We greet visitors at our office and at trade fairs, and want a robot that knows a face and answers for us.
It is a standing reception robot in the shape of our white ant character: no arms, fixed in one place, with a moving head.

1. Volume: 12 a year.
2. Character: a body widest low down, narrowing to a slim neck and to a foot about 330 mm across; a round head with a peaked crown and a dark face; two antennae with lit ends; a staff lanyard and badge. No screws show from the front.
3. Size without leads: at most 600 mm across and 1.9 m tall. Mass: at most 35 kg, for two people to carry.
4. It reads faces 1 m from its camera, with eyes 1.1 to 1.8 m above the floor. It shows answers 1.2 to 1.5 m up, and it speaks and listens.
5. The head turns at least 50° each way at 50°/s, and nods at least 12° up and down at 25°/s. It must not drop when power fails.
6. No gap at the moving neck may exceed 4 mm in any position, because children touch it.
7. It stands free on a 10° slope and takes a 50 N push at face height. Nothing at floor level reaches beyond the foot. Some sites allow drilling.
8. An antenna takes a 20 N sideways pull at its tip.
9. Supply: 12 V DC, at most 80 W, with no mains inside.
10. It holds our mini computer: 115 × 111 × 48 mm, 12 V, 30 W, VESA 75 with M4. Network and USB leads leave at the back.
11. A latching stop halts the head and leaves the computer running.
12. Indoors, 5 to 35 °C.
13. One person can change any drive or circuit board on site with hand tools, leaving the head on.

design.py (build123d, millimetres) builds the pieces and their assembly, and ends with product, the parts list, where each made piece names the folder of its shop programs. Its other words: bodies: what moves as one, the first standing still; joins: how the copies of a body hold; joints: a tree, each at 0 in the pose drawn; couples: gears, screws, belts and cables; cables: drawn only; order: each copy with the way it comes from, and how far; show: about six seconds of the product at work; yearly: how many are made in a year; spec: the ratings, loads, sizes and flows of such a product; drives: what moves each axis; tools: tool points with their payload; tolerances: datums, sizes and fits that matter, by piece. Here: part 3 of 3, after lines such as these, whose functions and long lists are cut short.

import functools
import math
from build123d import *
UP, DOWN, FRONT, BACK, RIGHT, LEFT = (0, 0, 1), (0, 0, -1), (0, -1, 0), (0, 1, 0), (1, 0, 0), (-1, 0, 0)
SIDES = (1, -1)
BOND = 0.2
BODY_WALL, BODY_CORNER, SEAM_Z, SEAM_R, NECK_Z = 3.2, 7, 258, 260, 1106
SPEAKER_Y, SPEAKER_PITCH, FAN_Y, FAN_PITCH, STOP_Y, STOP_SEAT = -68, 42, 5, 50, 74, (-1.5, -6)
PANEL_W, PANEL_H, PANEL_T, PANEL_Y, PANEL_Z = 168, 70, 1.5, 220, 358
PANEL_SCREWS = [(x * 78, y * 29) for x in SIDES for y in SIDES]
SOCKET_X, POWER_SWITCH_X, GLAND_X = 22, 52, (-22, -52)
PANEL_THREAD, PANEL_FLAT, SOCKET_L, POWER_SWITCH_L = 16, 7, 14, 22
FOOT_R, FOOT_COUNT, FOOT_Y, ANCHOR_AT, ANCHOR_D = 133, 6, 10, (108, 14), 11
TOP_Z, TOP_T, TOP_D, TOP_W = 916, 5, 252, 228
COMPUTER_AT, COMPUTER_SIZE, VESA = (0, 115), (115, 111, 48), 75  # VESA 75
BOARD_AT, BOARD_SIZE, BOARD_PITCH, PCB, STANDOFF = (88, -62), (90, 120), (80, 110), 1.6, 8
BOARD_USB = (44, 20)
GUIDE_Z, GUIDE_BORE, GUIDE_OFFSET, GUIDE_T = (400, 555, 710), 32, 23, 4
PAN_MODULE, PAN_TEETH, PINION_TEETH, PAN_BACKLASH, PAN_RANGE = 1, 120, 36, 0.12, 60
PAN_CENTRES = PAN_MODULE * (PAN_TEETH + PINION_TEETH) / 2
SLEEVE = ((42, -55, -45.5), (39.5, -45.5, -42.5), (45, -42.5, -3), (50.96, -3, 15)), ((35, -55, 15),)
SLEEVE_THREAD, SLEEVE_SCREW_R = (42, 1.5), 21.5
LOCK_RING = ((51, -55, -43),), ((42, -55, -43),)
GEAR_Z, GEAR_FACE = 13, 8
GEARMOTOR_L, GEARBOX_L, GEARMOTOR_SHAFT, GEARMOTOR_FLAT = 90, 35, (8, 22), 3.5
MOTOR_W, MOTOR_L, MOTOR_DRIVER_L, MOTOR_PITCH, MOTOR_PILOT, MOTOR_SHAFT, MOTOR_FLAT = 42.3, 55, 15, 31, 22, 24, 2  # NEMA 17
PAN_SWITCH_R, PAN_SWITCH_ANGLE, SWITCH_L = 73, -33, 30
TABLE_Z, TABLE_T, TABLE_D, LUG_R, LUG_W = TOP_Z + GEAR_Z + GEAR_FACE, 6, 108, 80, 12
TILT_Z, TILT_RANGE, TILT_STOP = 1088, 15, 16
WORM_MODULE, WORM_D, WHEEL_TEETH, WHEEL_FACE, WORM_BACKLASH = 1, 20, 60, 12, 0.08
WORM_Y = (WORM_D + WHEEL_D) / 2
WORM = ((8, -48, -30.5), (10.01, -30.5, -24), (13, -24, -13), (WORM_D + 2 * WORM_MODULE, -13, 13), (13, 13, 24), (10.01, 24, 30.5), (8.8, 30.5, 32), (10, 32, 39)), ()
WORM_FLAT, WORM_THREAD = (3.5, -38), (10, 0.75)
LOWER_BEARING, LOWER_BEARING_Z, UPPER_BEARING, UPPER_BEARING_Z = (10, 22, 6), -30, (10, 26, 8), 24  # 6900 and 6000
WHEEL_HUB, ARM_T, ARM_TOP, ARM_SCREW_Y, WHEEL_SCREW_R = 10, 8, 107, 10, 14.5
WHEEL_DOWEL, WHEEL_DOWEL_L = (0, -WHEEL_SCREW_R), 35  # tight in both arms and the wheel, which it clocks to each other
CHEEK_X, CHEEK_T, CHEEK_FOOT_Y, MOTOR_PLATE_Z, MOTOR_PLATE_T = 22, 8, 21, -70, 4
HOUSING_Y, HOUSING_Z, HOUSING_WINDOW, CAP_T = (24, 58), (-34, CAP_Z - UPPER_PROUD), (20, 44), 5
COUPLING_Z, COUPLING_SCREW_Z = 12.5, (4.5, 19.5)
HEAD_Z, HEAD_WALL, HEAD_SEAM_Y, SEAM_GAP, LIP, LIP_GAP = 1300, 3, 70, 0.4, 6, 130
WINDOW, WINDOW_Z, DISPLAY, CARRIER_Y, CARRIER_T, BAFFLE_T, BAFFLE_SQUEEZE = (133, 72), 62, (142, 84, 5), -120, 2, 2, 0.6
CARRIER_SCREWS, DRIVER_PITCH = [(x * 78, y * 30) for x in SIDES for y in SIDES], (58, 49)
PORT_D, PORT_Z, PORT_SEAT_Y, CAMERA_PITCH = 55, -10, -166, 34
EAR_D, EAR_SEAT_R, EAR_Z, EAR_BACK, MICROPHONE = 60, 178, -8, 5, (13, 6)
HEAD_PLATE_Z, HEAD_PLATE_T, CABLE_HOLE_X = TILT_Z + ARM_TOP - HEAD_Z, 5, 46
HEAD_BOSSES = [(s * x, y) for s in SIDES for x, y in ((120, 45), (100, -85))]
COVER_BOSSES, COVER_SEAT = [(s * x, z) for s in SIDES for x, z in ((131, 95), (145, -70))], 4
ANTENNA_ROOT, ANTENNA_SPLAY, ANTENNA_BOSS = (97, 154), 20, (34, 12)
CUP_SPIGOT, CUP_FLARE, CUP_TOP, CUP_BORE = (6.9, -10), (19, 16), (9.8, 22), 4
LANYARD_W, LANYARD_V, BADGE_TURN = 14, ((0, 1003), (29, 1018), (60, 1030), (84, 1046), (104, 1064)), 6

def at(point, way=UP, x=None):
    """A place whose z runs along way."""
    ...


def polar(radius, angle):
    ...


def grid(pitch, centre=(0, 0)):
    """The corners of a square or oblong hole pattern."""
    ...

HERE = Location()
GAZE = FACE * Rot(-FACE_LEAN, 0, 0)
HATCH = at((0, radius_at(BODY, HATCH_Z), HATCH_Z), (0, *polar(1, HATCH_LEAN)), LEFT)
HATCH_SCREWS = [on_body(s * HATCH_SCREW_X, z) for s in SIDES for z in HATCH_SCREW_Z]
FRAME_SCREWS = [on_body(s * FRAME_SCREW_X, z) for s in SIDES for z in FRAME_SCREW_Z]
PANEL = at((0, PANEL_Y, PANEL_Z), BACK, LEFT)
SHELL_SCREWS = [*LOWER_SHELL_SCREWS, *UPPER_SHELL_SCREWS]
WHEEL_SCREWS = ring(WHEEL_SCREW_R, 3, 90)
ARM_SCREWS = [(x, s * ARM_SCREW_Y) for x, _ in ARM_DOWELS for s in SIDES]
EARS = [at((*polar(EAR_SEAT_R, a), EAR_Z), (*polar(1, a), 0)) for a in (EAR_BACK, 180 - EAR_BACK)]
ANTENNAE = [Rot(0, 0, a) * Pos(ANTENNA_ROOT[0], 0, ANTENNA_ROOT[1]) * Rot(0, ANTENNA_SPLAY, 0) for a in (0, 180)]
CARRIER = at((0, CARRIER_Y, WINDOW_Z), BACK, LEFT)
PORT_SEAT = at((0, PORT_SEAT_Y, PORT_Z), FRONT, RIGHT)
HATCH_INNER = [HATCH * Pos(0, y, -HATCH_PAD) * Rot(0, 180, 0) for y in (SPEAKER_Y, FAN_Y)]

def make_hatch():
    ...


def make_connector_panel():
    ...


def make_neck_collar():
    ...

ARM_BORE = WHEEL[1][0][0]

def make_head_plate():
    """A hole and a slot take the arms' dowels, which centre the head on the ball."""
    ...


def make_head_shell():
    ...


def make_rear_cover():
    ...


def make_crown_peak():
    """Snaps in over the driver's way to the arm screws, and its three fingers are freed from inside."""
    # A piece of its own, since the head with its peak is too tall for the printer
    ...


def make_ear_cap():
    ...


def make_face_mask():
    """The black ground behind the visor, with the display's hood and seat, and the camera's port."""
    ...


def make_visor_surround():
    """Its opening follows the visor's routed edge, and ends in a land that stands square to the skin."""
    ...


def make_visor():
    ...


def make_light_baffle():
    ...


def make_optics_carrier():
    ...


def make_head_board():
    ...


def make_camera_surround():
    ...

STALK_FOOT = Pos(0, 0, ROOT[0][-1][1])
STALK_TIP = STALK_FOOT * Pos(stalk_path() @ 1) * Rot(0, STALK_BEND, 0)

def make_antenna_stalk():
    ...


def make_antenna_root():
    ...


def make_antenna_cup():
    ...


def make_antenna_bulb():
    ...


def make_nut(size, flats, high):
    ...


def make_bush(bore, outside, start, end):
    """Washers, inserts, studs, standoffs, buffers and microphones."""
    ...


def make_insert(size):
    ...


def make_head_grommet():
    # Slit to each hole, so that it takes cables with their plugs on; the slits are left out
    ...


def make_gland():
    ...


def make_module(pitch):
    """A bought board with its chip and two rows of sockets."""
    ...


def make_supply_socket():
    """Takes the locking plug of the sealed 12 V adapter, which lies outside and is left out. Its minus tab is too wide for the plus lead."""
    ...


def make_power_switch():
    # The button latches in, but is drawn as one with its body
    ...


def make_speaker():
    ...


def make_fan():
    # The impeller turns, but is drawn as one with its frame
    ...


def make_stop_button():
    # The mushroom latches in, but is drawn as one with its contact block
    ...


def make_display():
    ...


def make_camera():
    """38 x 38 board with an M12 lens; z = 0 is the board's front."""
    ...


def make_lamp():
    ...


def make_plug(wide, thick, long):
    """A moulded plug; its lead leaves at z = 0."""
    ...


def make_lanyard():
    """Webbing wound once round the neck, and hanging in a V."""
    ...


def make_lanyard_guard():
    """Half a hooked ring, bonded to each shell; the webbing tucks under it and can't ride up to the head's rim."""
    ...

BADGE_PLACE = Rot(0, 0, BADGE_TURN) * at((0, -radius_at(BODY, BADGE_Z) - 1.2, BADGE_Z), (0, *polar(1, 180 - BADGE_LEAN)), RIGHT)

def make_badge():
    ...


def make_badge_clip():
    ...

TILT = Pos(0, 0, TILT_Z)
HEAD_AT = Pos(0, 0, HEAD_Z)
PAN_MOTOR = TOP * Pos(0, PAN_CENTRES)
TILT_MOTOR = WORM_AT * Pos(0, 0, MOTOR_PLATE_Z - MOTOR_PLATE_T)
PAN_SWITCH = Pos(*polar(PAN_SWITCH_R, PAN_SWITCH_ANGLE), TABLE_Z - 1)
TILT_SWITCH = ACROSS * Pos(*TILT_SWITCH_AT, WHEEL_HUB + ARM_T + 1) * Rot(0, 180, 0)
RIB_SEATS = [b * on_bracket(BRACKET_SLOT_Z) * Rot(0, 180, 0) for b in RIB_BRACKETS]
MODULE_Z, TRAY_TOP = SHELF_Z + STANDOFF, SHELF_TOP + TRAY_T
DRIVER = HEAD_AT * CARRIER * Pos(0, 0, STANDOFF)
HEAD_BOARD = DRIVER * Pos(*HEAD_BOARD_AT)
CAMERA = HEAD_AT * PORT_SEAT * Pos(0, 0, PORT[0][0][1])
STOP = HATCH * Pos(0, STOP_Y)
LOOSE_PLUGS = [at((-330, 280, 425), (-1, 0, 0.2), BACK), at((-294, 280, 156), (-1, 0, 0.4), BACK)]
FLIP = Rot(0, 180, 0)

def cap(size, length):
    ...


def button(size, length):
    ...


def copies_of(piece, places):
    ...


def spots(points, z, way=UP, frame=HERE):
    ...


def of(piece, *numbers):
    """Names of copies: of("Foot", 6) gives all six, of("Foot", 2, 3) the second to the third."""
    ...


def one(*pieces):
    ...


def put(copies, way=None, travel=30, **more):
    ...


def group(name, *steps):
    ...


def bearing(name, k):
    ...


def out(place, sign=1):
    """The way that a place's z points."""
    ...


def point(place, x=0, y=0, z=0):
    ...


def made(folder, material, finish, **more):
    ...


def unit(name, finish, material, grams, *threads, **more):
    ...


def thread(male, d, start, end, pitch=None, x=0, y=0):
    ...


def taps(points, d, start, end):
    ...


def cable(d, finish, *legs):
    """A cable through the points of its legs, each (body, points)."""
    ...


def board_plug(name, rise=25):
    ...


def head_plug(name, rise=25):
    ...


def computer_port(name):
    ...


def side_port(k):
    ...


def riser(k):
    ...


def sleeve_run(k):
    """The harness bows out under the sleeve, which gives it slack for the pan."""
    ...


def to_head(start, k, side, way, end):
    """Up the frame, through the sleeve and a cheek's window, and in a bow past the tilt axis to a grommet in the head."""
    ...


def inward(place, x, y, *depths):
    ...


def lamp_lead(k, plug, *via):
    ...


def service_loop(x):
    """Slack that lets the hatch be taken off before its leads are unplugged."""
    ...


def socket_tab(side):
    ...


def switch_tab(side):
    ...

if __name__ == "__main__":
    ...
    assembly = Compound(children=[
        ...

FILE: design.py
        HERE * make_hatch(),  # Hatch
        *copies_of(button(4, 10), [p * Pos(0, 0, -1) for p in HATCH_SCREWS]),  # Hatch screw
        *copies_of(make_insert(4), [p * Pos(0, 0, -BODY_WALL - 0.3) for p in HATCH_SCREWS + FRAME_SCREWS] + RIB_SEATS + spots(HEAD_BOSSES, HEAD_Z + HEAD_PLATE_Z)
                   + [HEAD_AT * at((x, HEAD_SEAM_Y + LIP, z), BACK) for x, z in COVER_BOSSES]),  # Large insert
        *copies_of(make_insert(3), spots(PANEL_SCREWS, 0, frame=PANEL) + spots(grid(SPEAKER_PITCH), 0, frame=HATCH_INNER[0]) + spots(grid(FAN_PITCH), 0, frame=HATCH_INNER[1])
                   + spots(CARRIER_SCREWS, 0, frame=HEAD_AT * CARRIER)),  # Small insert
        HATCH_INNER[0] * make_speaker(),  # Speaker
        *copies_of(cap(3, 8), spots(grid(SPEAKER_PITCH), 3, frame=HATCH_INNER[0])),  # Speaker screw
        HATCH_INNER[1] * make_fan(),  # Fan
        *copies_of(cap(3, 20), spots(grid(FAN_PITCH), 15, frame=HATCH_INNER[1])),  # Fan screw
        STOP * Pos(0, 0, STOP_SEAT[0]) * make_stop_button(),  # Stop button
        STOP * Pos(0, 0, STOP_SEAT[1] - 5) * make_nut(22, 27, 5),  # Stop button nut
        PANEL * make_connector_panel(),  # Connector panel
        PANEL * Pos(SOCKET_X, 0, PANEL_T) * make_supply_socket(),  # Supply socket
        PANEL * Pos(POWER_SWITCH_X, 0, PANEL_T) * make_power_switch(),  # Power switch
        *copies_of(make_nut(PANEL_THREAD, 19, 3), [PANEL * Pos(x, 0, -3) for x in (SOCKET_X, POWER_SWITCH_X)]),  # Panel nut
        *copies_of(button(3, 6), spots(PANEL_SCREWS, PANEL_T, frame=PANEL)),  # Panel screw
        *copies_of(make_gland(), [PANEL * Pos(x, 0, PANEL_T) for x in GLAND_X]),  # Gland
        *copies_of(make_nut(12, 18, 6), [PANEL * Pos(x, 0, -6) for x in GLAND_X]),  # Gland nut
        LOOSE_PLUGS[0] * make_plug(14, 16, 34),  # Network plug
        LOOSE_PLUGS[1] * make_plug(9, 14, 20),  # Service plug
        TILT * make_neck_collar(),  # Neck collar
        HEAD_AT * Pos(0, 0, HEAD_PLATE_Z) * make_head_plate(),  # Head plate
        *copies_of(cap(4, 12), spots(HEAD_BOSSES, HEAD_PLATE_Z + HEAD_PLATE_T, frame=HEAD_AT)),  # Head plate screw
        *copies_of(cap(4, 12), spots(ARM_SCREWS, HEAD_PLATE_Z + HEAD_PLATE_T, frame=HEAD_AT)),  # Arm screw, thread lock
        *copies_of(make_head_grommet(), [HEAD_AT * Pos(s * CABLE_HOLE_X, 0, HEAD_PLATE_Z) for s in SIDES]),  # Head grommet
        HEAD_AT * make_head_shell(),  # Head shell
        HEAD_AT * make_rear_cover(),  # Rear cover
        *copies_of(cap(4, 10), [HEAD_AT * at((x, HEAD_SEAM_Y + LIP + COVER_SEAT, z), BACK) for x, z in COVER_BOSSES]),  # Cover screw
        HEAD_AT * make_crown_peak(),  # Crown peak
        *copies_of(make_ear_cap(), [HEAD_AT * p for p in EARS]),  # Ear cap
        *copies_of(make_bush(0, MICROPHONE[0] - BOND, 0, MICROPHONE[1]), [HEAD_AT * p for p in EARS]),  # Microphone
        HEAD_AT * make_face_mask(),  # Face mask
        HEAD_AT * make_visor_surround(),  # Visor surround
        HEAD_AT * GAZE * make_visor(),  # Visor
        HEAD_AT * CARRIER * Pos(0, 0, -DISPLAY[2] - BAFFLE_T) * make_light_baffle(),  # Light baffle
        HEAD_AT * CARRIER * make_display(),  # Display
        HEAD_AT * CARRIER * make_optics_carrier(),  # Optics carrier
        *copies_of(cap(3, 6), spots(CARRIER_SCREWS, CARRIER_T, frame=HEAD_AT * CARRIER)),  # Carrier screw
        DRIVER * make_module(DRIVER_PITCH),  # Display driver
        HEAD_BOARD * make_head_board(),  # Head board
        HEAD_AT * PORT_SEAT * make_camera_surround(),  # Camera surround
        CAMERA * make_camera(),  # Camera
        *copies_of(cap(2, 6), spots(grid(CAMERA_PITCH), -PCB, DOWN, CAMERA)),  # Camera screw
        *copies_of(make_antenna_root(), [HEAD_AT * p for p in ANTENNAE]),  # Antenna root
        *copies_of(make_bush(8.4, 24, 0, 2), [HEAD_AT * p * Pos(0, 0, -ANTENNA_BOSS[1]) * FLIP for p in ANTENNAE]),  # Antenna washer
        *copies_of(make_nut(8, 13, 9.2), [HEAD_AT * p * Pos(0, 0, -ANTENNA_BOSS[1] - 2) * FLIP for p in ANTENNAE]),  # Antenna nut
        *copies_of(make_antenna_stalk(), [HEAD_AT * p * STALK_FOOT for p in ANTENNAE]),  # Antenna stalk
        *copies_of(make_antenna_cup(), [HEAD_AT * p * STALK_TIP for p in ANTENNAE]),  # Antenna cup
        *copies_of(make_lamp(), [HEAD_AT * p * STALK_TIP * Pos(0, 0, CUP_TOP[1]) for p in ANTENNAE]),  # Antenna lamp
        *copies_of(make_antenna_bulb(), [HEAD_AT * p * STALK_TIP * Pos(0, 0, CUP_FLARE[1]) for p in ANTENNAE]),  # Antenna bulb
        *copies_of(make_lanyard_guard(), [HERE, Rot(0, 0, 180)]),  # Lanyard guard
        Rot(0, 0, BADGE_TURN) * make_lanyard(),  # Lanyard
        BADGE_PLACE * make_badge_clip(),  # Badge clip
        BADGE_PLACE * make_badge(),  # Badge
    ])

WHITE, ALLOY, SHEET, STEEL = "white paint", "aluminium 6061-T6", "aluminium 5052-H32", "mild steel S235"
MOTOR = "closed-loop stepper motor NEMA 17 with encoder and driver, 42 x 55, 0.42 N m, 12 V 1 A"

GEARMOTOR = "closed-loop stepper gearmotor NEMA 17 with 10:1 planetary gearbox, encoder and driver, 42 x 90, 12 V 1 A"
BADGE_SET = "lanyard 15 mm with clip and badge holder"

product = {
    "name": "Face-recognition reception robot",
    "yearly": 12,
    "pieces": {
        "Body shell": made("body_shell", "ABS", WHITE),
        "Rear shell": made("rear_shell", "ABS", WHITE),
        "Lanyard guard": made("lanyard_guard", "ABS", WHITE),
        "Seam rib": made("seam_rib", "ABS", "white plastic"),
        "Skirt rib": made("skirt_rib", "ABS", "white plastic"),
        "Bowl": made("bowl", "ABS", WHITE),
        "Hatch frame": made("hatch_frame", "PA12", WHITE),
        "Hatch": made("hatch", "PA12", WHITE),
        "Connector panel": made("connector_panel", "steel DC01", "zinc steel"),
        "Neck collar": made("neck_collar", "PA12", WHITE),
        "Base plate": made("base_plate", STEEL, "dark grey paint"),
        "Upright": made("upright", "aluminium 6063-T6", "aluminium"),
        "Shelf leg": made("shelf_leg", "aluminium 6063-T6", "aluminium"),
        "Shell bracket": made("shell_bracket", STEEL, "zinc steel"),
        "Top bracket": made("top_bracket", STEEL, "zinc steel"),
        "Shelf": made("shelf", SHEET, "aluminium"),
        "Computer tray": made("computer_tray", SHEET, "aluminium"),
        "Cable guide": made("cable_guide", "PA12", "grey plastic"),
        "Top plate": made("top_plate", SHEET, "aluminium"),
        "Motion board": made("motion_board", "FR4", "green plastic"),
        "Neck support": made("neck_support", ALLOY, "aluminium"),
        "Bearing retainer": made("bearing_retainer", ALLOY, "aluminium"),
        "Neck sleeve": made("neck_sleeve", ALLOY, "aluminium", threads=[thread(True, SLEEVE_THREAD[0], *SLEEVE[0][0][1:], SLEEVE_THREAD[1])]),
        "Inner spacer": made("inner_spacer", ALLOY, "aluminium"),
        "Outer spacer": made("outer_spacer", ALLOY, "aluminium"),
        "Lock ring, thread lock": made("lock_ring", "brass C360", "brass", threads=[thread(False, SLEEVE_THREAD[0], *LOCK_RING[1][0][1:], SLEEVE_THREAD[1])]),
        "Pan gear": made("pan_gear", ALLOY, "aluminium"),
        "Pan pinion": made("pan_pinion", "steel C45", "blackened steel"),
        "Collar post": made("collar_post", ALLOY, "aluminium"),
        "Turntable": made("turntable", SHEET, "aluminium"),
        "Right cheek": made("right_cheek", ALLOY, "aluminium"),
        "Left cheek": made("left_cheek", ALLOY, "aluminium"),
        "Stop rod": made("stop_rod", ALLOY, "aluminium"),
        "Worm housing": made("worm_housing", ALLOY, "aluminium"),
        "Worm cap": made("worm_cap", SHEET, "aluminium"),
        "Motor plate": made("motor_plate", SHEET, "aluminium"),
        "Tilt shaft": made("tilt_shaft", "steel C45", "steel"),
        "Head arm": made("head_arm", SHEET, "aluminium"),
        "Head plate": made("head_plate", SHEET, "aluminium"),
        "Head shell": made("head_shell", "PA12", WHITE),
        "Rear cover": made("rear_cover", "PA12", WHITE),
        "Crown peak": made("crown_peak", "PA12", WHITE),
        "Ear cap": made("ear_cap", "PA12", WHITE),
        "Face mask": made("face_mask", "PA12", "black paint"),
        "Visor surround": made("visor_surround", "PA12", "#b4b6c6 paint"),
        "Visor": made("visor", "acrylic", "#0a0a10 clear"),
        "Light baffle": made("light_baffle", "foam", "black foam"),
        "Optics carrier": made("optics_carrier", SHEET, "aluminium"),
        "Head board": made("head_board", "FR4", "green plastic"),
        "Camera surround": made("camera_surround", "ABS", "#26262b plastic"),
        "Antenna root": made("antenna_root", "free-cutting steel 11SMnPb30", "blackened steel"),
        "Antenna stalk": made("antenna_stalk", STEEL, "black paint"),
        "Antenna cup": made("antenna_cup", ALLOY, "black paint"),
        "Antenna bulb": made("antenna_bulb", "resin", "#e9e2c8 plastic"),
        "Foot": unit("levelling foot M10 x 45 with rubber pad 32", "black rubber", "steel", 55, thread(True, 10, 20, 66)),
        "Slot nut": unit("slot nut M5 with spring ball for 6 mm slot", "zinc steel", "steel", 2.5, thread(False, 5, -0.5, -5.2)),
        "Computer": unit("mini computer 12 V 30 W with own fan, VESA 75", "dark grey paint", "aluminium", 650, *taps(grid(VESA), 4, 0, 8)),
        "Amplifier": unit("audio amplifier module 12 V 15 W", "blue plastic", "FR4", 20),
        "Pan bearing outer ring": unit("ball bearing 6809-2Z 45 x 58 x 7", "steel", "steel", 24),
        "Pan bearing inner ring": unit("ball bearing 6809-2Z 45 x 58 x 7", "steel", "steel", 16),
        "Gearmotor case": unit(GEARMOTOR, "black paint", "steel", 560, *taps(grid(MOTOR_PITCH), 3, 0, -5)),
        "Gearmotor output": unit(GEARMOTOR, "steel", "steel", 55),
        "Motor stator": unit(MOTOR, "black paint", "steel", 260, *taps(grid(MOTOR_PITCH), 3, 0, -5)),
        "Motor rotor": unit(MOTOR, "steel", "steel", 60),
        "Worm": unit("ground worm shaft, module 1, one start, pitch diameter 20, case-hardened 58 HRC", "steel", "steel", 100, thread(True, WORM_THREAD[0], *WORM[0][-1][1:], WORM_THREAD[1])),
        "Worm wheel": unit("throated worm wheel, module 1, 60 teeth, bronze CuSn12", "bronze", "phosphor bronze", 355, *taps(WHEEL_SCREWS, 4, -WHEEL_HUB, WHEEL_HUB)),
        "Stop buffer": unit("rubber sleeve 9.7 x 14 x 40", "black rubber", "rubber", 4),
        "Edge strip": unit("rubber edge grommet strip for 8 mm plate", "black rubber", "rubber", 4.5),
        "Head grommet": unit("split rubber grommet 28 x 44 for two cables of 4.5", "black rubber", "rubber", 12),
        "Home switch": unit("inductive home switch M8x1 x 30, NPN, 12 V, senses aluminium at 2 mm", "chrome", "brass", 12, thread(True, 8, -SWITCH_L, 0, 1)),
        "Coupling": unit("beam coupling 19 x 25 with set screws, bores 5 and 8", "aluminium", "aluminium", 15,
                         *({**thread(False, 3, 0, 0), "from": [9.5, 0, z], "to": [2, 0, z]} for z in COUPLING_SCREW_Z)),
        "Speaker": unit("speaker 50 mm 8 ohm 10 W", "black plastic", "steel", 90),
        "Fan": unit("fan 60 x 15, 12 V 1.2 W", "black plastic", "PBT", 32),
        "Stop button": unit("emergency stop button 22 mm, latching, 10 A", "red plastic", "PA6", 45, thread(True, 22, -14, 0, 1)),
        "Stop button nut": unit("panel nut M22x1", "black plastic", "PA6", 3, thread(False, 22, 0, 5, 1)),
        "Supply socket": unit("locking DC socket M16, 12 V 10 A", "chrome", "brass", 14, thread(True, PANEL_THREAD, -SOCKET_L, 0, 1)),
        "Power switch": unit("latching push switch M16, 12 V 10 A", "black plastic", "PA6", 10, thread(True, PANEL_THREAD, -SOCKET_L, 0, 1)),
        "Panel nut": unit("panel nut M16x1", "chrome", "brass", 3, thread(False, PANEL_THREAD, 0, 3, 1)),
        "Large insert": unit("heat-set insert M4 x 8, 6.3 over the knurl, for a 5.6 hole", "brass", "brass", 1, thread(False, 4, 0, -8)),
        "Collar stud": unit("heat-set stud insert M4 x 8, for a 5.6 hole", "brass", "brass", 2.5, thread(True, 4, 0, 8)),
        "Antenna washer": unit("large washer ISO 7093 M8, 8.4 x 24 x 2", "zinc steel", "steel", 6),
        **dict.fromkeys(("Rib screw", "Shell screw", "Frame screw"), unit("flanged button head screw ISO 7380-2 M4 x 12", "zinc steel", "steel", 1.7, thread(True, 4, 0, -12))),
        "Network plug": unit("RJ45 plug of the network lead", "white plastic", "PC", 5),
        "Service plug": unit("USB plug of the service lead", "white plastic", "PC", 3),
        "Microphone": unit("electret microphone in rubber mount 13 x 6", "black rubber", "rubber", 1.5),
        "Display": unit("LCD display 6 inch 1280 x 720, 2 W", "#22242c plastic", "glass", 85),
        "Display driver": unit("HDMI display driver module 12 V 3 W", "green plastic", "FR4", 28),
        "Camera": unit("USB camera module 2 MP 38 x 38 with M12 lens, 5 V 1 W", "black plastic", "FR4", 18),
        "Lanyard": unit(BADGE_SET, "#1c6fb8 fabric", "fabric", 10),
        "Badge clip": unit(BADGE_SET, "light grey plastic", "ABS", 4),
        "Badge": unit(BADGE_SET, "#dcdcec plastic", "PC", 20),
        **{name: {"bought": size} for size, names in {
            "ISO4762 M2x6": ["Camera screw"],
            "ISO4762 M3x6": ["Board screw", "Carrier screw"],
            "ISO4762 M3x8": ["Motor screw", "Speaker screw"],
            "ISO4762 M3x10": ["Motor plate screw", "Cap screw, thread lock"],
            "ISO4762 M3x20": ["Fan screw"],
            "ISO4762 M4x8": ["Computer screw"],
            "ISO4762 M4x10": ["Cover screw", "Bracket screw"],
            "ISO4762 M4x12": ["Post screw, thread lock", "Turntable screw", "Arm screw, thread lock", "Head plate screw"],
            "ISO4762 M4x16": ["Yoke screw"],
            "ISO4762 M4x20": ["Gear screw"],
            "ISO4762 M5x12": ["Bowl screw"],
            "ISO4762 M5x40": ["Base screw"],
            "ISO7380 M3x6": ["Panel screw"],
            "ISO7380 M4x10": ["Hatch screw"],
            "ISO7380 M4x16": ["Wheel screw"],
            "ISO7380 M5x10": ["Slot screw"],
            "ISO7380 M5x16": ["Top screw", "Flange screw", "Shelf screw"],
            "ISO10642 M4x16": ["Cheek screw"],
            "ISO4026 M3x5": ["Set screw, thread lock"],
            "ISO2338 4x16": ["Dowel"],
            "ISO2338 4x35": ["Wheel dowel"],
            "ISO4032 M10": ["Foot nut"],
            "ISO10511 M4": ["Tray nut"],
            "ISO7040 M8": ["Antenna nut"],
            "ISO4035 M8x1": ["Switch nut"],
            "ISO4035 M10x0.75": ["Worm nut, thread lock"],
            "ISO4035 M12x1.5": ["Gland nut"],
            "ISO7089 M5": ["Bowl washer", "Slot washer"],
            "INSERT M3x6": ["Small insert"],
            "STANDOFF M3x8": ["Standoff"],
            "STUD M4x12": ["Tray stud"],
            "GLAND M12": ["Gland"],
            "LED 5": ["Antenna lamp"],
            "BEARING 6000": ["Upper worm bearing outer ring", "Upper worm bearing inner ring"],
            "BEARING 6900": ["Lower worm bearing outer ring", "Lower worm bearing inner ring"],
            "BEARING 6901": ["Tilt bearing outer ring", "Tilt bearing inner ring"],
        }.items() for name in names},
    },
    "bodies": {
        "base": one("Base plate"),
        "pan rotor": one("Gearmotor output", "Pan pinion", "Set screw, thread lock"),
        "yoke": [*one("Neck sleeve", "Inner spacer", "Lock ring, thread lock", "Pan gear", "Turntable", "Right cheek", "Left cheek", "Stop rod", "Worm housing", "Worm cap", "Motor plate"),
                 *of("Pan bearing inner ring", 2), *of("Tilt bearing outer ring", 2), *of("Gear screw", 4), *of("Turntable screw", 4),
                 *of("Edge strip", 2), *of("Cheek screw", 4), *of("Yoke screw", 6), *of("Dowel", 4), *of("Cap screw, thread lock", 4), *of("Motor plate screw", 4), *of("Motor screw", 5, 8),
                 *one("Lower worm bearing outer ring", "Upper worm bearing outer ring", "Motor stator"), "Stop buffer-3", "Home switch-2", "Switch nut-3"],
        "worm": [*one("Worm", "Worm nut, thread lock", "Coupling", "Lower worm bearing inner ring", "Upper worm bearing inner ring", "Motor rotor"), *of("Set screw, thread lock", 2, 3)],
        "head": [*one("Tilt shaft", "Worm wheel", "Wheel dowel", "Head plate", "Head shell", "Rear cover", "Crown peak", "Face mask", "Visor surround", "Visor", "Light baffle", "Display",
                      "Optics carrier", "Display driver", "Head board", "Camera surround", "Camera"),
                 *(name for piece in ("Tilt bearing inner ring", "Head arm", "Ear cap", "Microphone", "Antenna root", "Antenna washer", "Antenna nut", "Antenna stalk", "Antenna cup",
                                      "Antenna lamp", "Antenna bulb", "Head grommet") for name in of(piece, 2)),
                 *(name for piece in ("Head plate screw", "Arm screw, thread lock", "Cover screw", "Carrier screw", "Camera screw") for name in of(piece, 4)),
                 *of("Wheel screw", 6), *of("Dowel", 5, 6), *of("Large insert", 15, 22), *of("Small insert", 13, 16), *of("Standoff", 9, 16), *of("Board screw", 9, 16)],
    },
    "joins": [[a, b, how] for how, pairs in {
        # Standoffs and studs are clinched, inserts melted in, and buffers stretched over their rods
        "press": [*((copy, host) for copies, host in (
            (of("Standoff", 8) + of("Tray stud", 2), "Shelf-1"), (of("Standoff", 9, 16), "Optics carrier-1"), (of("Collar stud", 4), "Neck collar-1"),
            (of("Large insert", 10) + of("Small insert", 4), "Hatch frame-1"), (of("Small insert", 5, 12), "Hatch-1"),
            (of("Large insert", 11, 14)[::2], "Seam rib-1"), (of("Large insert", 11, 14)[1::2], "Seam rib-2"),
            (of("Large insert", 15, 22), "Head shell-1"), (of("Small insert", 13, 16), "Face mask-1"), (of("Dowel", 4), "Worm housing-1"),
            (one("Lower worm bearing inner ring", "Upper worm bearing inner ring"), "Worm-1"), ([*of("Tilt bearing inner ring", 2), "Worm wheel-1"], "Tilt shaft-1")) for copy in copies),
                  *zip(of("Stop buffer", 3), [*of("Collar post", 2), "Stop rod-1"]), *zip(of("Dowel", 5, 6), of("Head arm", 2)),
                  *(("Wheel dowel-1", host) for host in ("Worm wheel-1", *of("Head arm", 2)))],
        "snap": [("Crown peak-1", "Head shell-1"), ("Rear cover-1", "Head shell-1")],
        "glue": [*((rib, "Body shell-1") for rib in of("Seam rib", 2)), *(("Skirt rib-1", host) for host in ("Body shell-1", *of("Seam rib", 2))),
                 ("Lanyard guard-1", "Body shell-1"), ("Lanyard guard-2", "Rear shell-1"),
                 ("Face mask-1", "Head shell-1"), ("Visor surround-1", "Face mask-1"), ("Visor-1", "Face mask-1"),
                 ("Camera surround-1", "Face mask-1"), *((ear, "Head shell-1") for ear in of("Ear cap", 2)),
                 *(pair for a, b in (("Microphone", "Ear cap"), ("Antenna stalk", "Antenna root"), ("Antenna cup", "Antenna stalk"), ("Antenna lamp", "Antenna cup"), ("Antenna bulb", "Antenna cup"))
                   for pair in zip(of(a, 2), of(b, 2)))],
        "rests": [("Lanyard-1", "Body shell-1"), ("Lanyard-1", "Rear shell-1")],
    }.items() for a, b in pairs],
    # The ranges are the controller's; rubber buffers stop the pan 2 degrees and the tilt 1 degree further on
    "joints": [
        {"name": "pan", "type": "hinge", "on": "base", "moves": "yoke", "at": [0, 0, TOP_Z + GEAR_Z + GEAR_FACE / 2], "axis": UP, "range": [-PAN_RANGE, PAN_RANGE]},
        {"name": "tilt", "type": "hinge", "on": "yoke", "moves": "head", "at": [0, 0, TILT_Z], "axis": RIGHT, "range": [-TILT_RANGE, TILT_RANGE]},
        {"name": "pan rotor", "type": "hinge", "on": "base", "moves": "pan rotor", "at": [0, PAN_CENTRES, TOP_Z], "axis": UP},
        {"name": "worm", "type": "hinge", "on": "yoke", "moves": "worm", "at": [0, WORM_Y, TILT_Z], "axis": UP},
    ],
    # Both meshes run open in grease
    "couples": [
        {"follows": "pan rotor", "drive": "pan", "ratio": -PAN_TEETH / PINION_TEETH, "between": ["Pan pinion-1", "Pan gear-1"]},
        {"follows": "worm", "drive": "tilt", "ratio": -WHEEL_TEETH, "between": ["Worm-1", "Worm wheel-1"]},
    ],
    # Each motor gives 0.34 N m. Pan: 33:1 passes on 85% of it, 9.6 N m; tilt: 60:1 and 32%, 6.5 N m.
    # The drivers' current limits set the peaks, and a driver that lags its encoder stops and raises its alarm
    "drives": [
        {"joint": "pan", "by": ["Gearmotor case-1", "Gearmotor output-1"], "rated": 2, "peak": 3, "speed": 60},
        {"joint": "tilt", "by": ["Motor stator-1", "Motor rotor-1"], "rated": 4, "peak": 5.8, "speed": 30},
    ],
    "tools": [{"on": "Camera-1", "at": point(CAMERA, z=20), "payload_kg": 0}],
    # 12 V, 6 A from a sealed 100 W adapter outside: supply socket -> power switch -> motion board (J1), and back to the socket; no mains enters the robot.
    # From J1 through Q2, which blocks a reversed supply: 2.5 A through fuse F2 and J10 to the computer, and 3.5 A through fuse F1 to the rest; each branch has its surge clamp.
    # 12 V motor rail, 2 A: motion board J2 -> stop button -> J3 (pan) and J4 (tilt); each six-core cable carries the rail, step, direction, enable and alarm
    # to the driver in the motor's end cap, which reads the motor's own encoder.
    # 12 V, 1.5 A: fan (J8), amplifier (J9), home switches (J5, J6), and head board (J7), which feeds the display driver and the two antenna lamps, 17 mA each through a resistor of its own.
    # 5 V, 0.1 A from controller module A1: the pull-ups of switches and alarms. It takes its orders from the computer by USB.
    # From the computer: video to the display driver, USB to the camera, a screened pair from the head board's microphones, sound to the amplifier,
    # and the network and service leads, which get their plugs after they are threaded through the glands.
    # Plugs: supply Mini-Fit, stop loop Micro-Fit, computer VH, lamps PH (both with the same pin-out), sound ZH; the rest XH, with 2 pins for plain 12 V and a count of its own for each other lead.
    "cables": [
        cable(3, "red plastic", ("base", [*socket_tab(1), point(PANEL, (SOCKET_X + POWER_SWITCH_X) / 2, 0, -54), *switch_tab(-1)[::-1]])),
        cable(3, "red plastic", ("base", [*switch_tab(1), (-50, 115, 348), (-38, 25, 335), (52, -4, 326), *(Vector(p) + (0, 2.75, 0) for p in board_plug("supply", 35)[::-1])])),
        cable(3, "black plastic", ("base", [*socket_tab(-1), (-30, 115, 348), (-30, 30, 335), (54, -8, 320), *(Vector(p) - (0, 2.75, 0) for p in board_plug("supply", 35)[::-1])])),
        cable(4, "red plastic", ("base", [*board_plug("computer"), (38, -22, 312), (0, -24, 336), (-36, -8, 330), *computer_port("supply")[::-1]])),
        cable(3.5, "grey plastic", ("base", [*computer_port("board"), (40, 4, 335), (105, -16, 330),
                                             *(point(Pos(*BOARD_AT, MODULE_Z) * Pos(*BOARD_USB), x, 0, z) for x, z in ((26, 58), (38, 30), (20, 9), (0, 8)))])),
        cable(3, "grey plastic", ("base", [*computer_port("sound"), (33, 6, 320), (18, 4, 306), (18, 9, 280), (14, 9, MODULE_Z + PCB + 7)])),
        cable(3, "red plastic", ("base", [*board_plug("amplifier"), (32, -25, 292), (12, -19, 278), (12, -19, MODULE_Z + PCB + 7)])),
        cable(3, "black rubber", ("base", [(-10, 9, MODULE_Z + PCB + 7), (-12, 6, 300), *service_loop(-20), (-12, 92, 425), *inward(HATCH_INNER[0], 0, 0, 60, 26)])),
        cable(3, "black rubber", ("base", [*board_plug("fan", 45), (60, -4, 390), *service_loop(36), (34, 105, 468), *inward(HATCH_INNER[1], 30, -10, 45, 15)])),
        cable(4, "yellow plastic", ("base", [*board_plug("stop", 55), (42, -8, 400), *service_loop(20), (16, 96, 478), (12, 112, 510), (6, 96, 560), *inward(STOP, 0, 0, -70, STOP_SEAT[0] - 38)])),
        cable(4.5, "black rubber", ("base", [*board_plug("pan motor"), (35, -85, 330), *riser(None), (14, -46, GUIDE_Z[2] + 35), (30, 10, GUIDE_Z[2] + 52), (8, 52, GUIDE_Z[2] + 76), *inward(PAN_MOTOR, 0, -24, -18 - GEARMOTOR_L, 1 - GEARMOTOR_L)])),
        cable(3, "black rubber", ("base", [*board_plug("pan switch"), (10, -75, 330), *riser(5), (5, -66, TOP_Z - 150), (48, -52, TOP_Z - 85), *inward(PAN_SWITCH, 0, 0, -65, -SWITCH_L - 3)])),
        cable(4.5, "black rubber", ("base", [*board_plug("tilt motor"), (50, -66, 325), *riser(2)]), ("yoke", [*sleeve_run(2)[:4], (0, 12, TABLE_Z), point(TILT_MOTOR, 0, -24.5, 1 - MOTOR_L)])),
        cable(3, "black rubber", ("base", [*board_plug("tilt switch"), (20, -80, 335), *riser(6)]),
              ("yoke", [*sleeve_run(6), *(point(TILT, *p) for p in ((5, -36, -88), (34, -46, -56), (48, -38, -18), (68, -31, 2), (74, -30, 19))), *inward(TILT_SWITCH, 0, 0, -SWITCH_L - 13, -SWITCH_L - 3)])),
        to_head(computer_port("video"), 4, -1, 1, [(-20, -25, HEAD_Z + 10), *inward(DRIVER, 14, -23, 40, PCB + 7)]),
        to_head(computer_port("camera"), 5, -1, -1, [(-25, -55, HEAD_Z - 35), *inward(CAMERA, 0, -12, -40, -PCB - 5)]),
        to_head([*board_plug("head"), (22, -46, 330)], 1, 1, 1, [(56, -10, HEAD_Z + 20), *head_plug("supply", 45)[::-1]]),
        to_head(computer_port("microphones"), 7, 1, -1, [(58, -30, HEAD_Z - 5), *head_plug("sound", 35)[::-1]]),
        cable(2.5, "red plastic", ("head", [*head_plug("display"), point(DRIVER, -32, 15, 38), *inward(DRIVER, -14, 23, 25, PCB + 7)])),
        cable(2.5, "black rubber", ("head", [*head_plug("right microphone"), (95, -35, HEAD_Z + 25), *inward(HEAD_AT * EARS[0], 0, 0, -30, 0)])),
        cable(2.5, "black rubber", ("head", [*head_plug("left microphone"), (10, -45, HEAD_Z + 50), (-95, -5, HEAD_Z + 10), *inward(HEAD_AT * EARS[1], 0, 0, -30, 0)])),
        cable(0.4, "white plastic", ("head", [*inward(HEAD_AT * CARRIER, 50, 0, 0, 10), point(DRIVER, 42, 0, 9), point(DRIVER, 28, 0, PCB)])),
        lamp_lead(0, "right lamp", (68, -35, HEAD_Z + 82)),
        lamp_lead(1, "left lamp", (15, -55, HEAD_Z + 92), (-50, -20, HEAD_Z + 88)),
        cable(6, "white plastic", ("base", [*side_port(0), (98, 128, 304), (68, 138, 344), *inward(PANEL, GLAND_X[0], 0, -45, -12, 22, 36), (-5, 285, 355), (-90, 292, 348),
                                            (-170, 285, 354), (-234, 280, 376), (-286, 280, 406), point(LOOSE_PLUGS[0])])),
        cable(4, "#4a4c58 fabric", ("base", [*side_port(1), (100, 152, 305), (85, 160, 342), (56, 182, 357), *inward(PANEL, GLAND_X[1], 0, -12, 22, 36), (20, 296, 356), (-90, 302, 346),
                                             (-200, 292, 362), (-270, 288, 392), (-304, 282, 358), (-319, 280, 314), (-305, 280, 269), (-266, 280, 232), (-222, 280, 190), (-215, 280, 150),
                                             (-250, 280, 139), point(LOOSE_PLUGS[1])])),
    ],
    # Cables go in and are plugged as their ends come to stand, and the gears are greased before the shell goes on; neither has a step
    "order": [
        put("Base plate-1"), put(of("Upright", 3) + of("Shelf leg", 3), UP), put(of("Base screw", 6), DOWN, 45),
        put("Bowl-1", DOWN, 240), put(of("Bowl washer", 3), DOWN), put(of("Bowl screw", 3), DOWN),
        *(step for k in range(1, FOOT_COUNT + 1) for step in (group(f"foot {k}", put(f"Foot-{k}"), put(f"Foot nut-{k}", UP, 50)), put(f"@foot {k}", DOWN, 50))),
        group("computer", put("Computer tray-1"), put("Computer-1", UP), put(of("Computer screw", 4), DOWN)),
        group("shelf", put("Shelf-1"), put(of("Standoff", 8) + of("Tray stud", 2), DOWN), put(of("Shell bracket", 4), UP), put(of("Bracket screw", 8), DOWN),
              put("@computer", UP), put(of("Tray nut", 2), UP), put(one("Motion board", "Amplifier"), UP), put(of("Board screw", 8), UP)),
        put("@shelf", UP, 710), put(of("Shelf screw", 3), UP), put(of("Slot nut", 3), UP, 550), put(of("Cable guide", 3), BACK), put(of("Slot washer", 3), BACK, 15), put(of("Slot screw", 3), BACK, 15),
        group("pan unit", put("Top plate-1"), put("Neck support-1", DOWN), put(bearing("Pan", 1), UP, 60), put(one("Inner spacer", "Outer spacer"), UP, 60), put(bearing("Pan", 2), UP),
              put("Bearing retainer-1", UP), put(of("Flange screw", 4), UP), put("Neck sleeve-1", UP, 80), put("Lock ring, thread lock-1", DOWN),
              put("Pan gear-1", UP), put(of("Gear screw", 4), UP), put(one("Gearmotor case", "Gearmotor output"), DOWN, 40), put(of("Motor screw", 4), UP),
              put("Pan pinion-1", UP), put("Set screw, thread lock-1", (*polar(1, 180 / PINION_TEETH), 0), 15), put("Home switch-1", DOWN, 40), put("Switch nut-1", UP), put("Switch nut-2", DOWN),
              put(of("Shell bracket", 5, 6) + of("Top bracket", 2), DOWN), put(of("Bracket screw", 9, 16), UP)),
        put("@pan unit", UP, 80), put(of("Top screw", 3), UP),
        group("wheel", put("Worm wheel-1"), put("Tilt shaft-1", RIGHT, 45), put("Head arm-1", RIGHT), put("Head arm-2", LEFT), put("Wheel dowel-1", RIGHT, 45),
              put(of("Wheel screw", 3), RIGHT), put(of("Wheel screw", 4, 6), LEFT), put(bearing("Tilt", 1), RIGHT), put(bearing("Tilt", 2), LEFT), put(of("Dowel", 5, 6), UP)),
        group("worm shaft", put("Worm-1"), put(bearing("Lower worm", 1), DOWN, 35), put(bearing("Upper worm", 1), UP), put("Worm nut, thread lock-1", UP)),
        group("worm drive", put("Worm housing-1"), put("@worm shaft", UP, 90), put("Worm cap-1", UP), put(of("Cap screw, thread lock", 4), UP)),
        group("tilt motor", put("Motor plate-1"), put(one("Motor stator", "Motor rotor"), DOWN), put(of("Motor screw", 5, 8), UP)),
        group("tilt unit", put("Right cheek-1"), put("Stop rod-1", LEFT), put("Yoke screw-3", RIGHT), put("Stop buffer-3", LEFT, 50), put("@wheel", LEFT, 60), put("Left cheek-1", LEFT), put("Yoke screw-6", LEFT),
              put("@worm drive", BACK, 50), put(of("Dowel", 2), RIGHT), put(of("Dowel", 3, 4), LEFT), put(of("Yoke screw", 2), RIGHT), put(of("Yoke screw", 4, 5), LEFT),
              put("Coupling-1", DOWN, 90), put("@tilt motor", DOWN, 100), put(of("Motor plate screw", 4), DOWN), put(of("Set screw, thread lock", 2, 3), BACK),
              put("Turntable-1", DOWN), put(of("Cheek screw", 4), DOWN), put("Home switch-2", RIGHT), put("Switch nut-3", RIGHT),
              put(of("Edge strip", 2), in_place="opened")),  # each is cut to length and pushed onto its window's edge
        put("@tilt unit", UP, 130), put(of("Turntable screw", 4), UP),
        group("collar", put("Neck collar-1"), put(of("Collar stud", 4), DOWN), put(of("Collar post", 4), DOWN), put(of("Stop buffer", 2), DOWN, 50)),
        put("@collar", UP, 280), put(of("Post screw, thread lock", 4), DOWN),
        *(group(f"rib {k}", put(f"Seam rib-{k}"), put(of("Large insert", 11, 14)[k - 1::2], BACK)) for k in (1, 2)),
        group("front", put("Body shell-1"), put("Lanyard guard-1", FRONT, 130), put("Skirt rib-1", BACK, 260), put("@rib 1", BACK), put("@rib 2", BACK)),
        put("@front", FRONT, 280), put(of("Rib screw", 4), BACK),
        group("hatch frame", put("Hatch frame-1"), *(put(f"Large insert-{k}", out(p), 15) for k, p in enumerate(HATCH_SCREWS + FRAME_SCREWS, 1)), put(of("Small insert", 4), BACK, 45)),
        group("rear", put("Rear shell-1"), put("Lanyard guard-2", BACK, 130), put("@hatch frame", FRONT, 270), *(put(f"Frame screw-{k}", out(p), 15) for k, p in enumerate(FRAME_SCREWS, 1))),
        put("@rear", BACK, 280), *(put(f"Shell screw-{k}", out(p), 15) for k, p in enumerate(SHELL_SCREWS, 1)),
        group("panel", put("Connector panel-1"), put(one("Supply socket", "Power switch"), BACK, 40), put(of("Panel nut", 2), FRONT, 40), put(of("Gland", 2), BACK), put(of("Gland nut", 2), FRONT)),
        put("@panel", BACK, 70), put(of("Panel screw", 4), BACK, 45), put(one("Network plug", "Service plug"), LEFT),
        group("hatch", put("Hatch-1"), put(of("Small insert", 5, 12), out(HATCH, -1)), put(one("Speaker", "Fan"), out(HATCH, -1)), put(of("Speaker screw", 4) + of("Fan screw", 4), out(HATCH, -1)),
              put("Stop button-1", out(HATCH), 50), put("Stop button nut-1", out(HATCH, -1), 45)),
        put("@hatch", BACK, 80), *(put(f"Hatch screw-{k + 1}", out(p), 15) for k, p in enumerate(HATCH_SCREWS)),
        group("camera", put("Camera surround-1"), put("Camera-1", BACK), put(of("Camera screw", 4), BACK)),
        group("carrier", put("Optics carrier-1"), put(of("Standoff", 9, 16), FRONT), put(one("Display driver", "Head board"), BACK), put(of("Board screw", 9, 16), BACK)),
        group("face", put("Face mask-1"), put(of("Small insert", 13, 16), BACK), put("@camera", path=[[0, 16, 0], [0, 0, -8], [0, 60, 0]]), put("Light baffle-1", BACK), put("Display-1", BACK), put("@carrier", BACK),
              put(of("Carrier screw", 4), BACK), put("Visor-1", out(GAZE), 80), put("Visor surround-1", out(GAZE), 100)),
        *(group(f"antenna {k}", put(f"Antenna stalk-{k}"), put(f"Antenna root-{k}", out(p, -1)), *(put(f"Antenna {part}-{k}", out(p * STALK_TIP)) for part in ("cup", "lamp", "bulb")))
          for k, p in enumerate(ANTENNAE, 1)),
        *(group(f"ear {k}", put(f"Ear cap-{k}"), put(f"Microphone-{k}", out(p, -1))) for k, p in enumerate(EARS, 1)),
        group("head", put("Head shell-1"), put(of("Large insert", 15, 18), UP), put(of("Large insert", 19, 22), BACK), put("@face", FRONT, 110),
              *(put(f"@ear {k}", out(p)) for k, p in enumerate(EARS, 1)),
              *(step for k, p in enumerate(ANTENNAE, 1) for step in (put(f"@antenna {k}", out(p), 40), *(put(f"Antenna {part}-{k}", out(p, -1)) for part in ("washer", "nut")))),
              put("Head plate-1", BACK, 190), put(of("Head plate screw", 4), UP)),
        put("@head", UP, 80), put(of("Arm screw, thread lock", 4), UP), put(of("Head grommet", 2), UP, 15), put("Crown peak-1", UP),
        put("Rear cover-1", BACK, 60), put(of("Cover screw", 4), BACK, 40),
        put("Lanyard-1", in_place="wound"), put(one("Badge clip", "Badge"), out(BADGE_PLACE)),  # the lanyard is closed round the neck by a buckle that is left out
    ],
    # The upper worm bearing, 8 wide less 0.12 at most, always stands proud of its seat.
    # The wheel dowel's holes, in the arms and in the wheel, lie true to the bore within the arms' play on the shaft
    "tolerances": {
        "Worm housing": {"general": "ISO 2768-mK", "datums": [[CHEEK_X - 3, 0, HOUSING_Z[1]], [UPPER_BEARING[1] / 2, 0, UPPER_BEARING_Z + 4]],
                         "features": [{"at": [UPPER_BEARING[1] / 2 - 0.6, 0, UPPER_BEARING_Z], "place": 0.05}]},
        "Head arm": {"general": "ISO 2768-mK", "datums": [[0, ARM_TOP / 2, 0], [ARM_BORE / 2, 0, ARM_T / 2]],
                     "features": [{"at": [*WHEEL_DOWEL, ARM_T / 2], "size": "H7", "position": 0.03}]},
    },
    "show": [
        {"move": {"pan": -PAN_RANGE}, "seconds": 1},
        {"move": {"pan": 45, "tilt": -TILT_RANGE}, "seconds": 1.8},
        {"move": {"pan": 0, "tilt": -5}, "seconds": 0.8},
        {"light": True, "seconds": 0.8},
        {"move": {"tilt": TILT_RANGE}, "seconds": 0.8},
        {"move": {"tilt": 0}, "seconds": 0.6},
    ],
    "spec": {"grams": 27000, "volts": 12, "watts": 80, "size": [None, None, 1685], "mates": [["Computer-1", "VESA 75"]]},
}
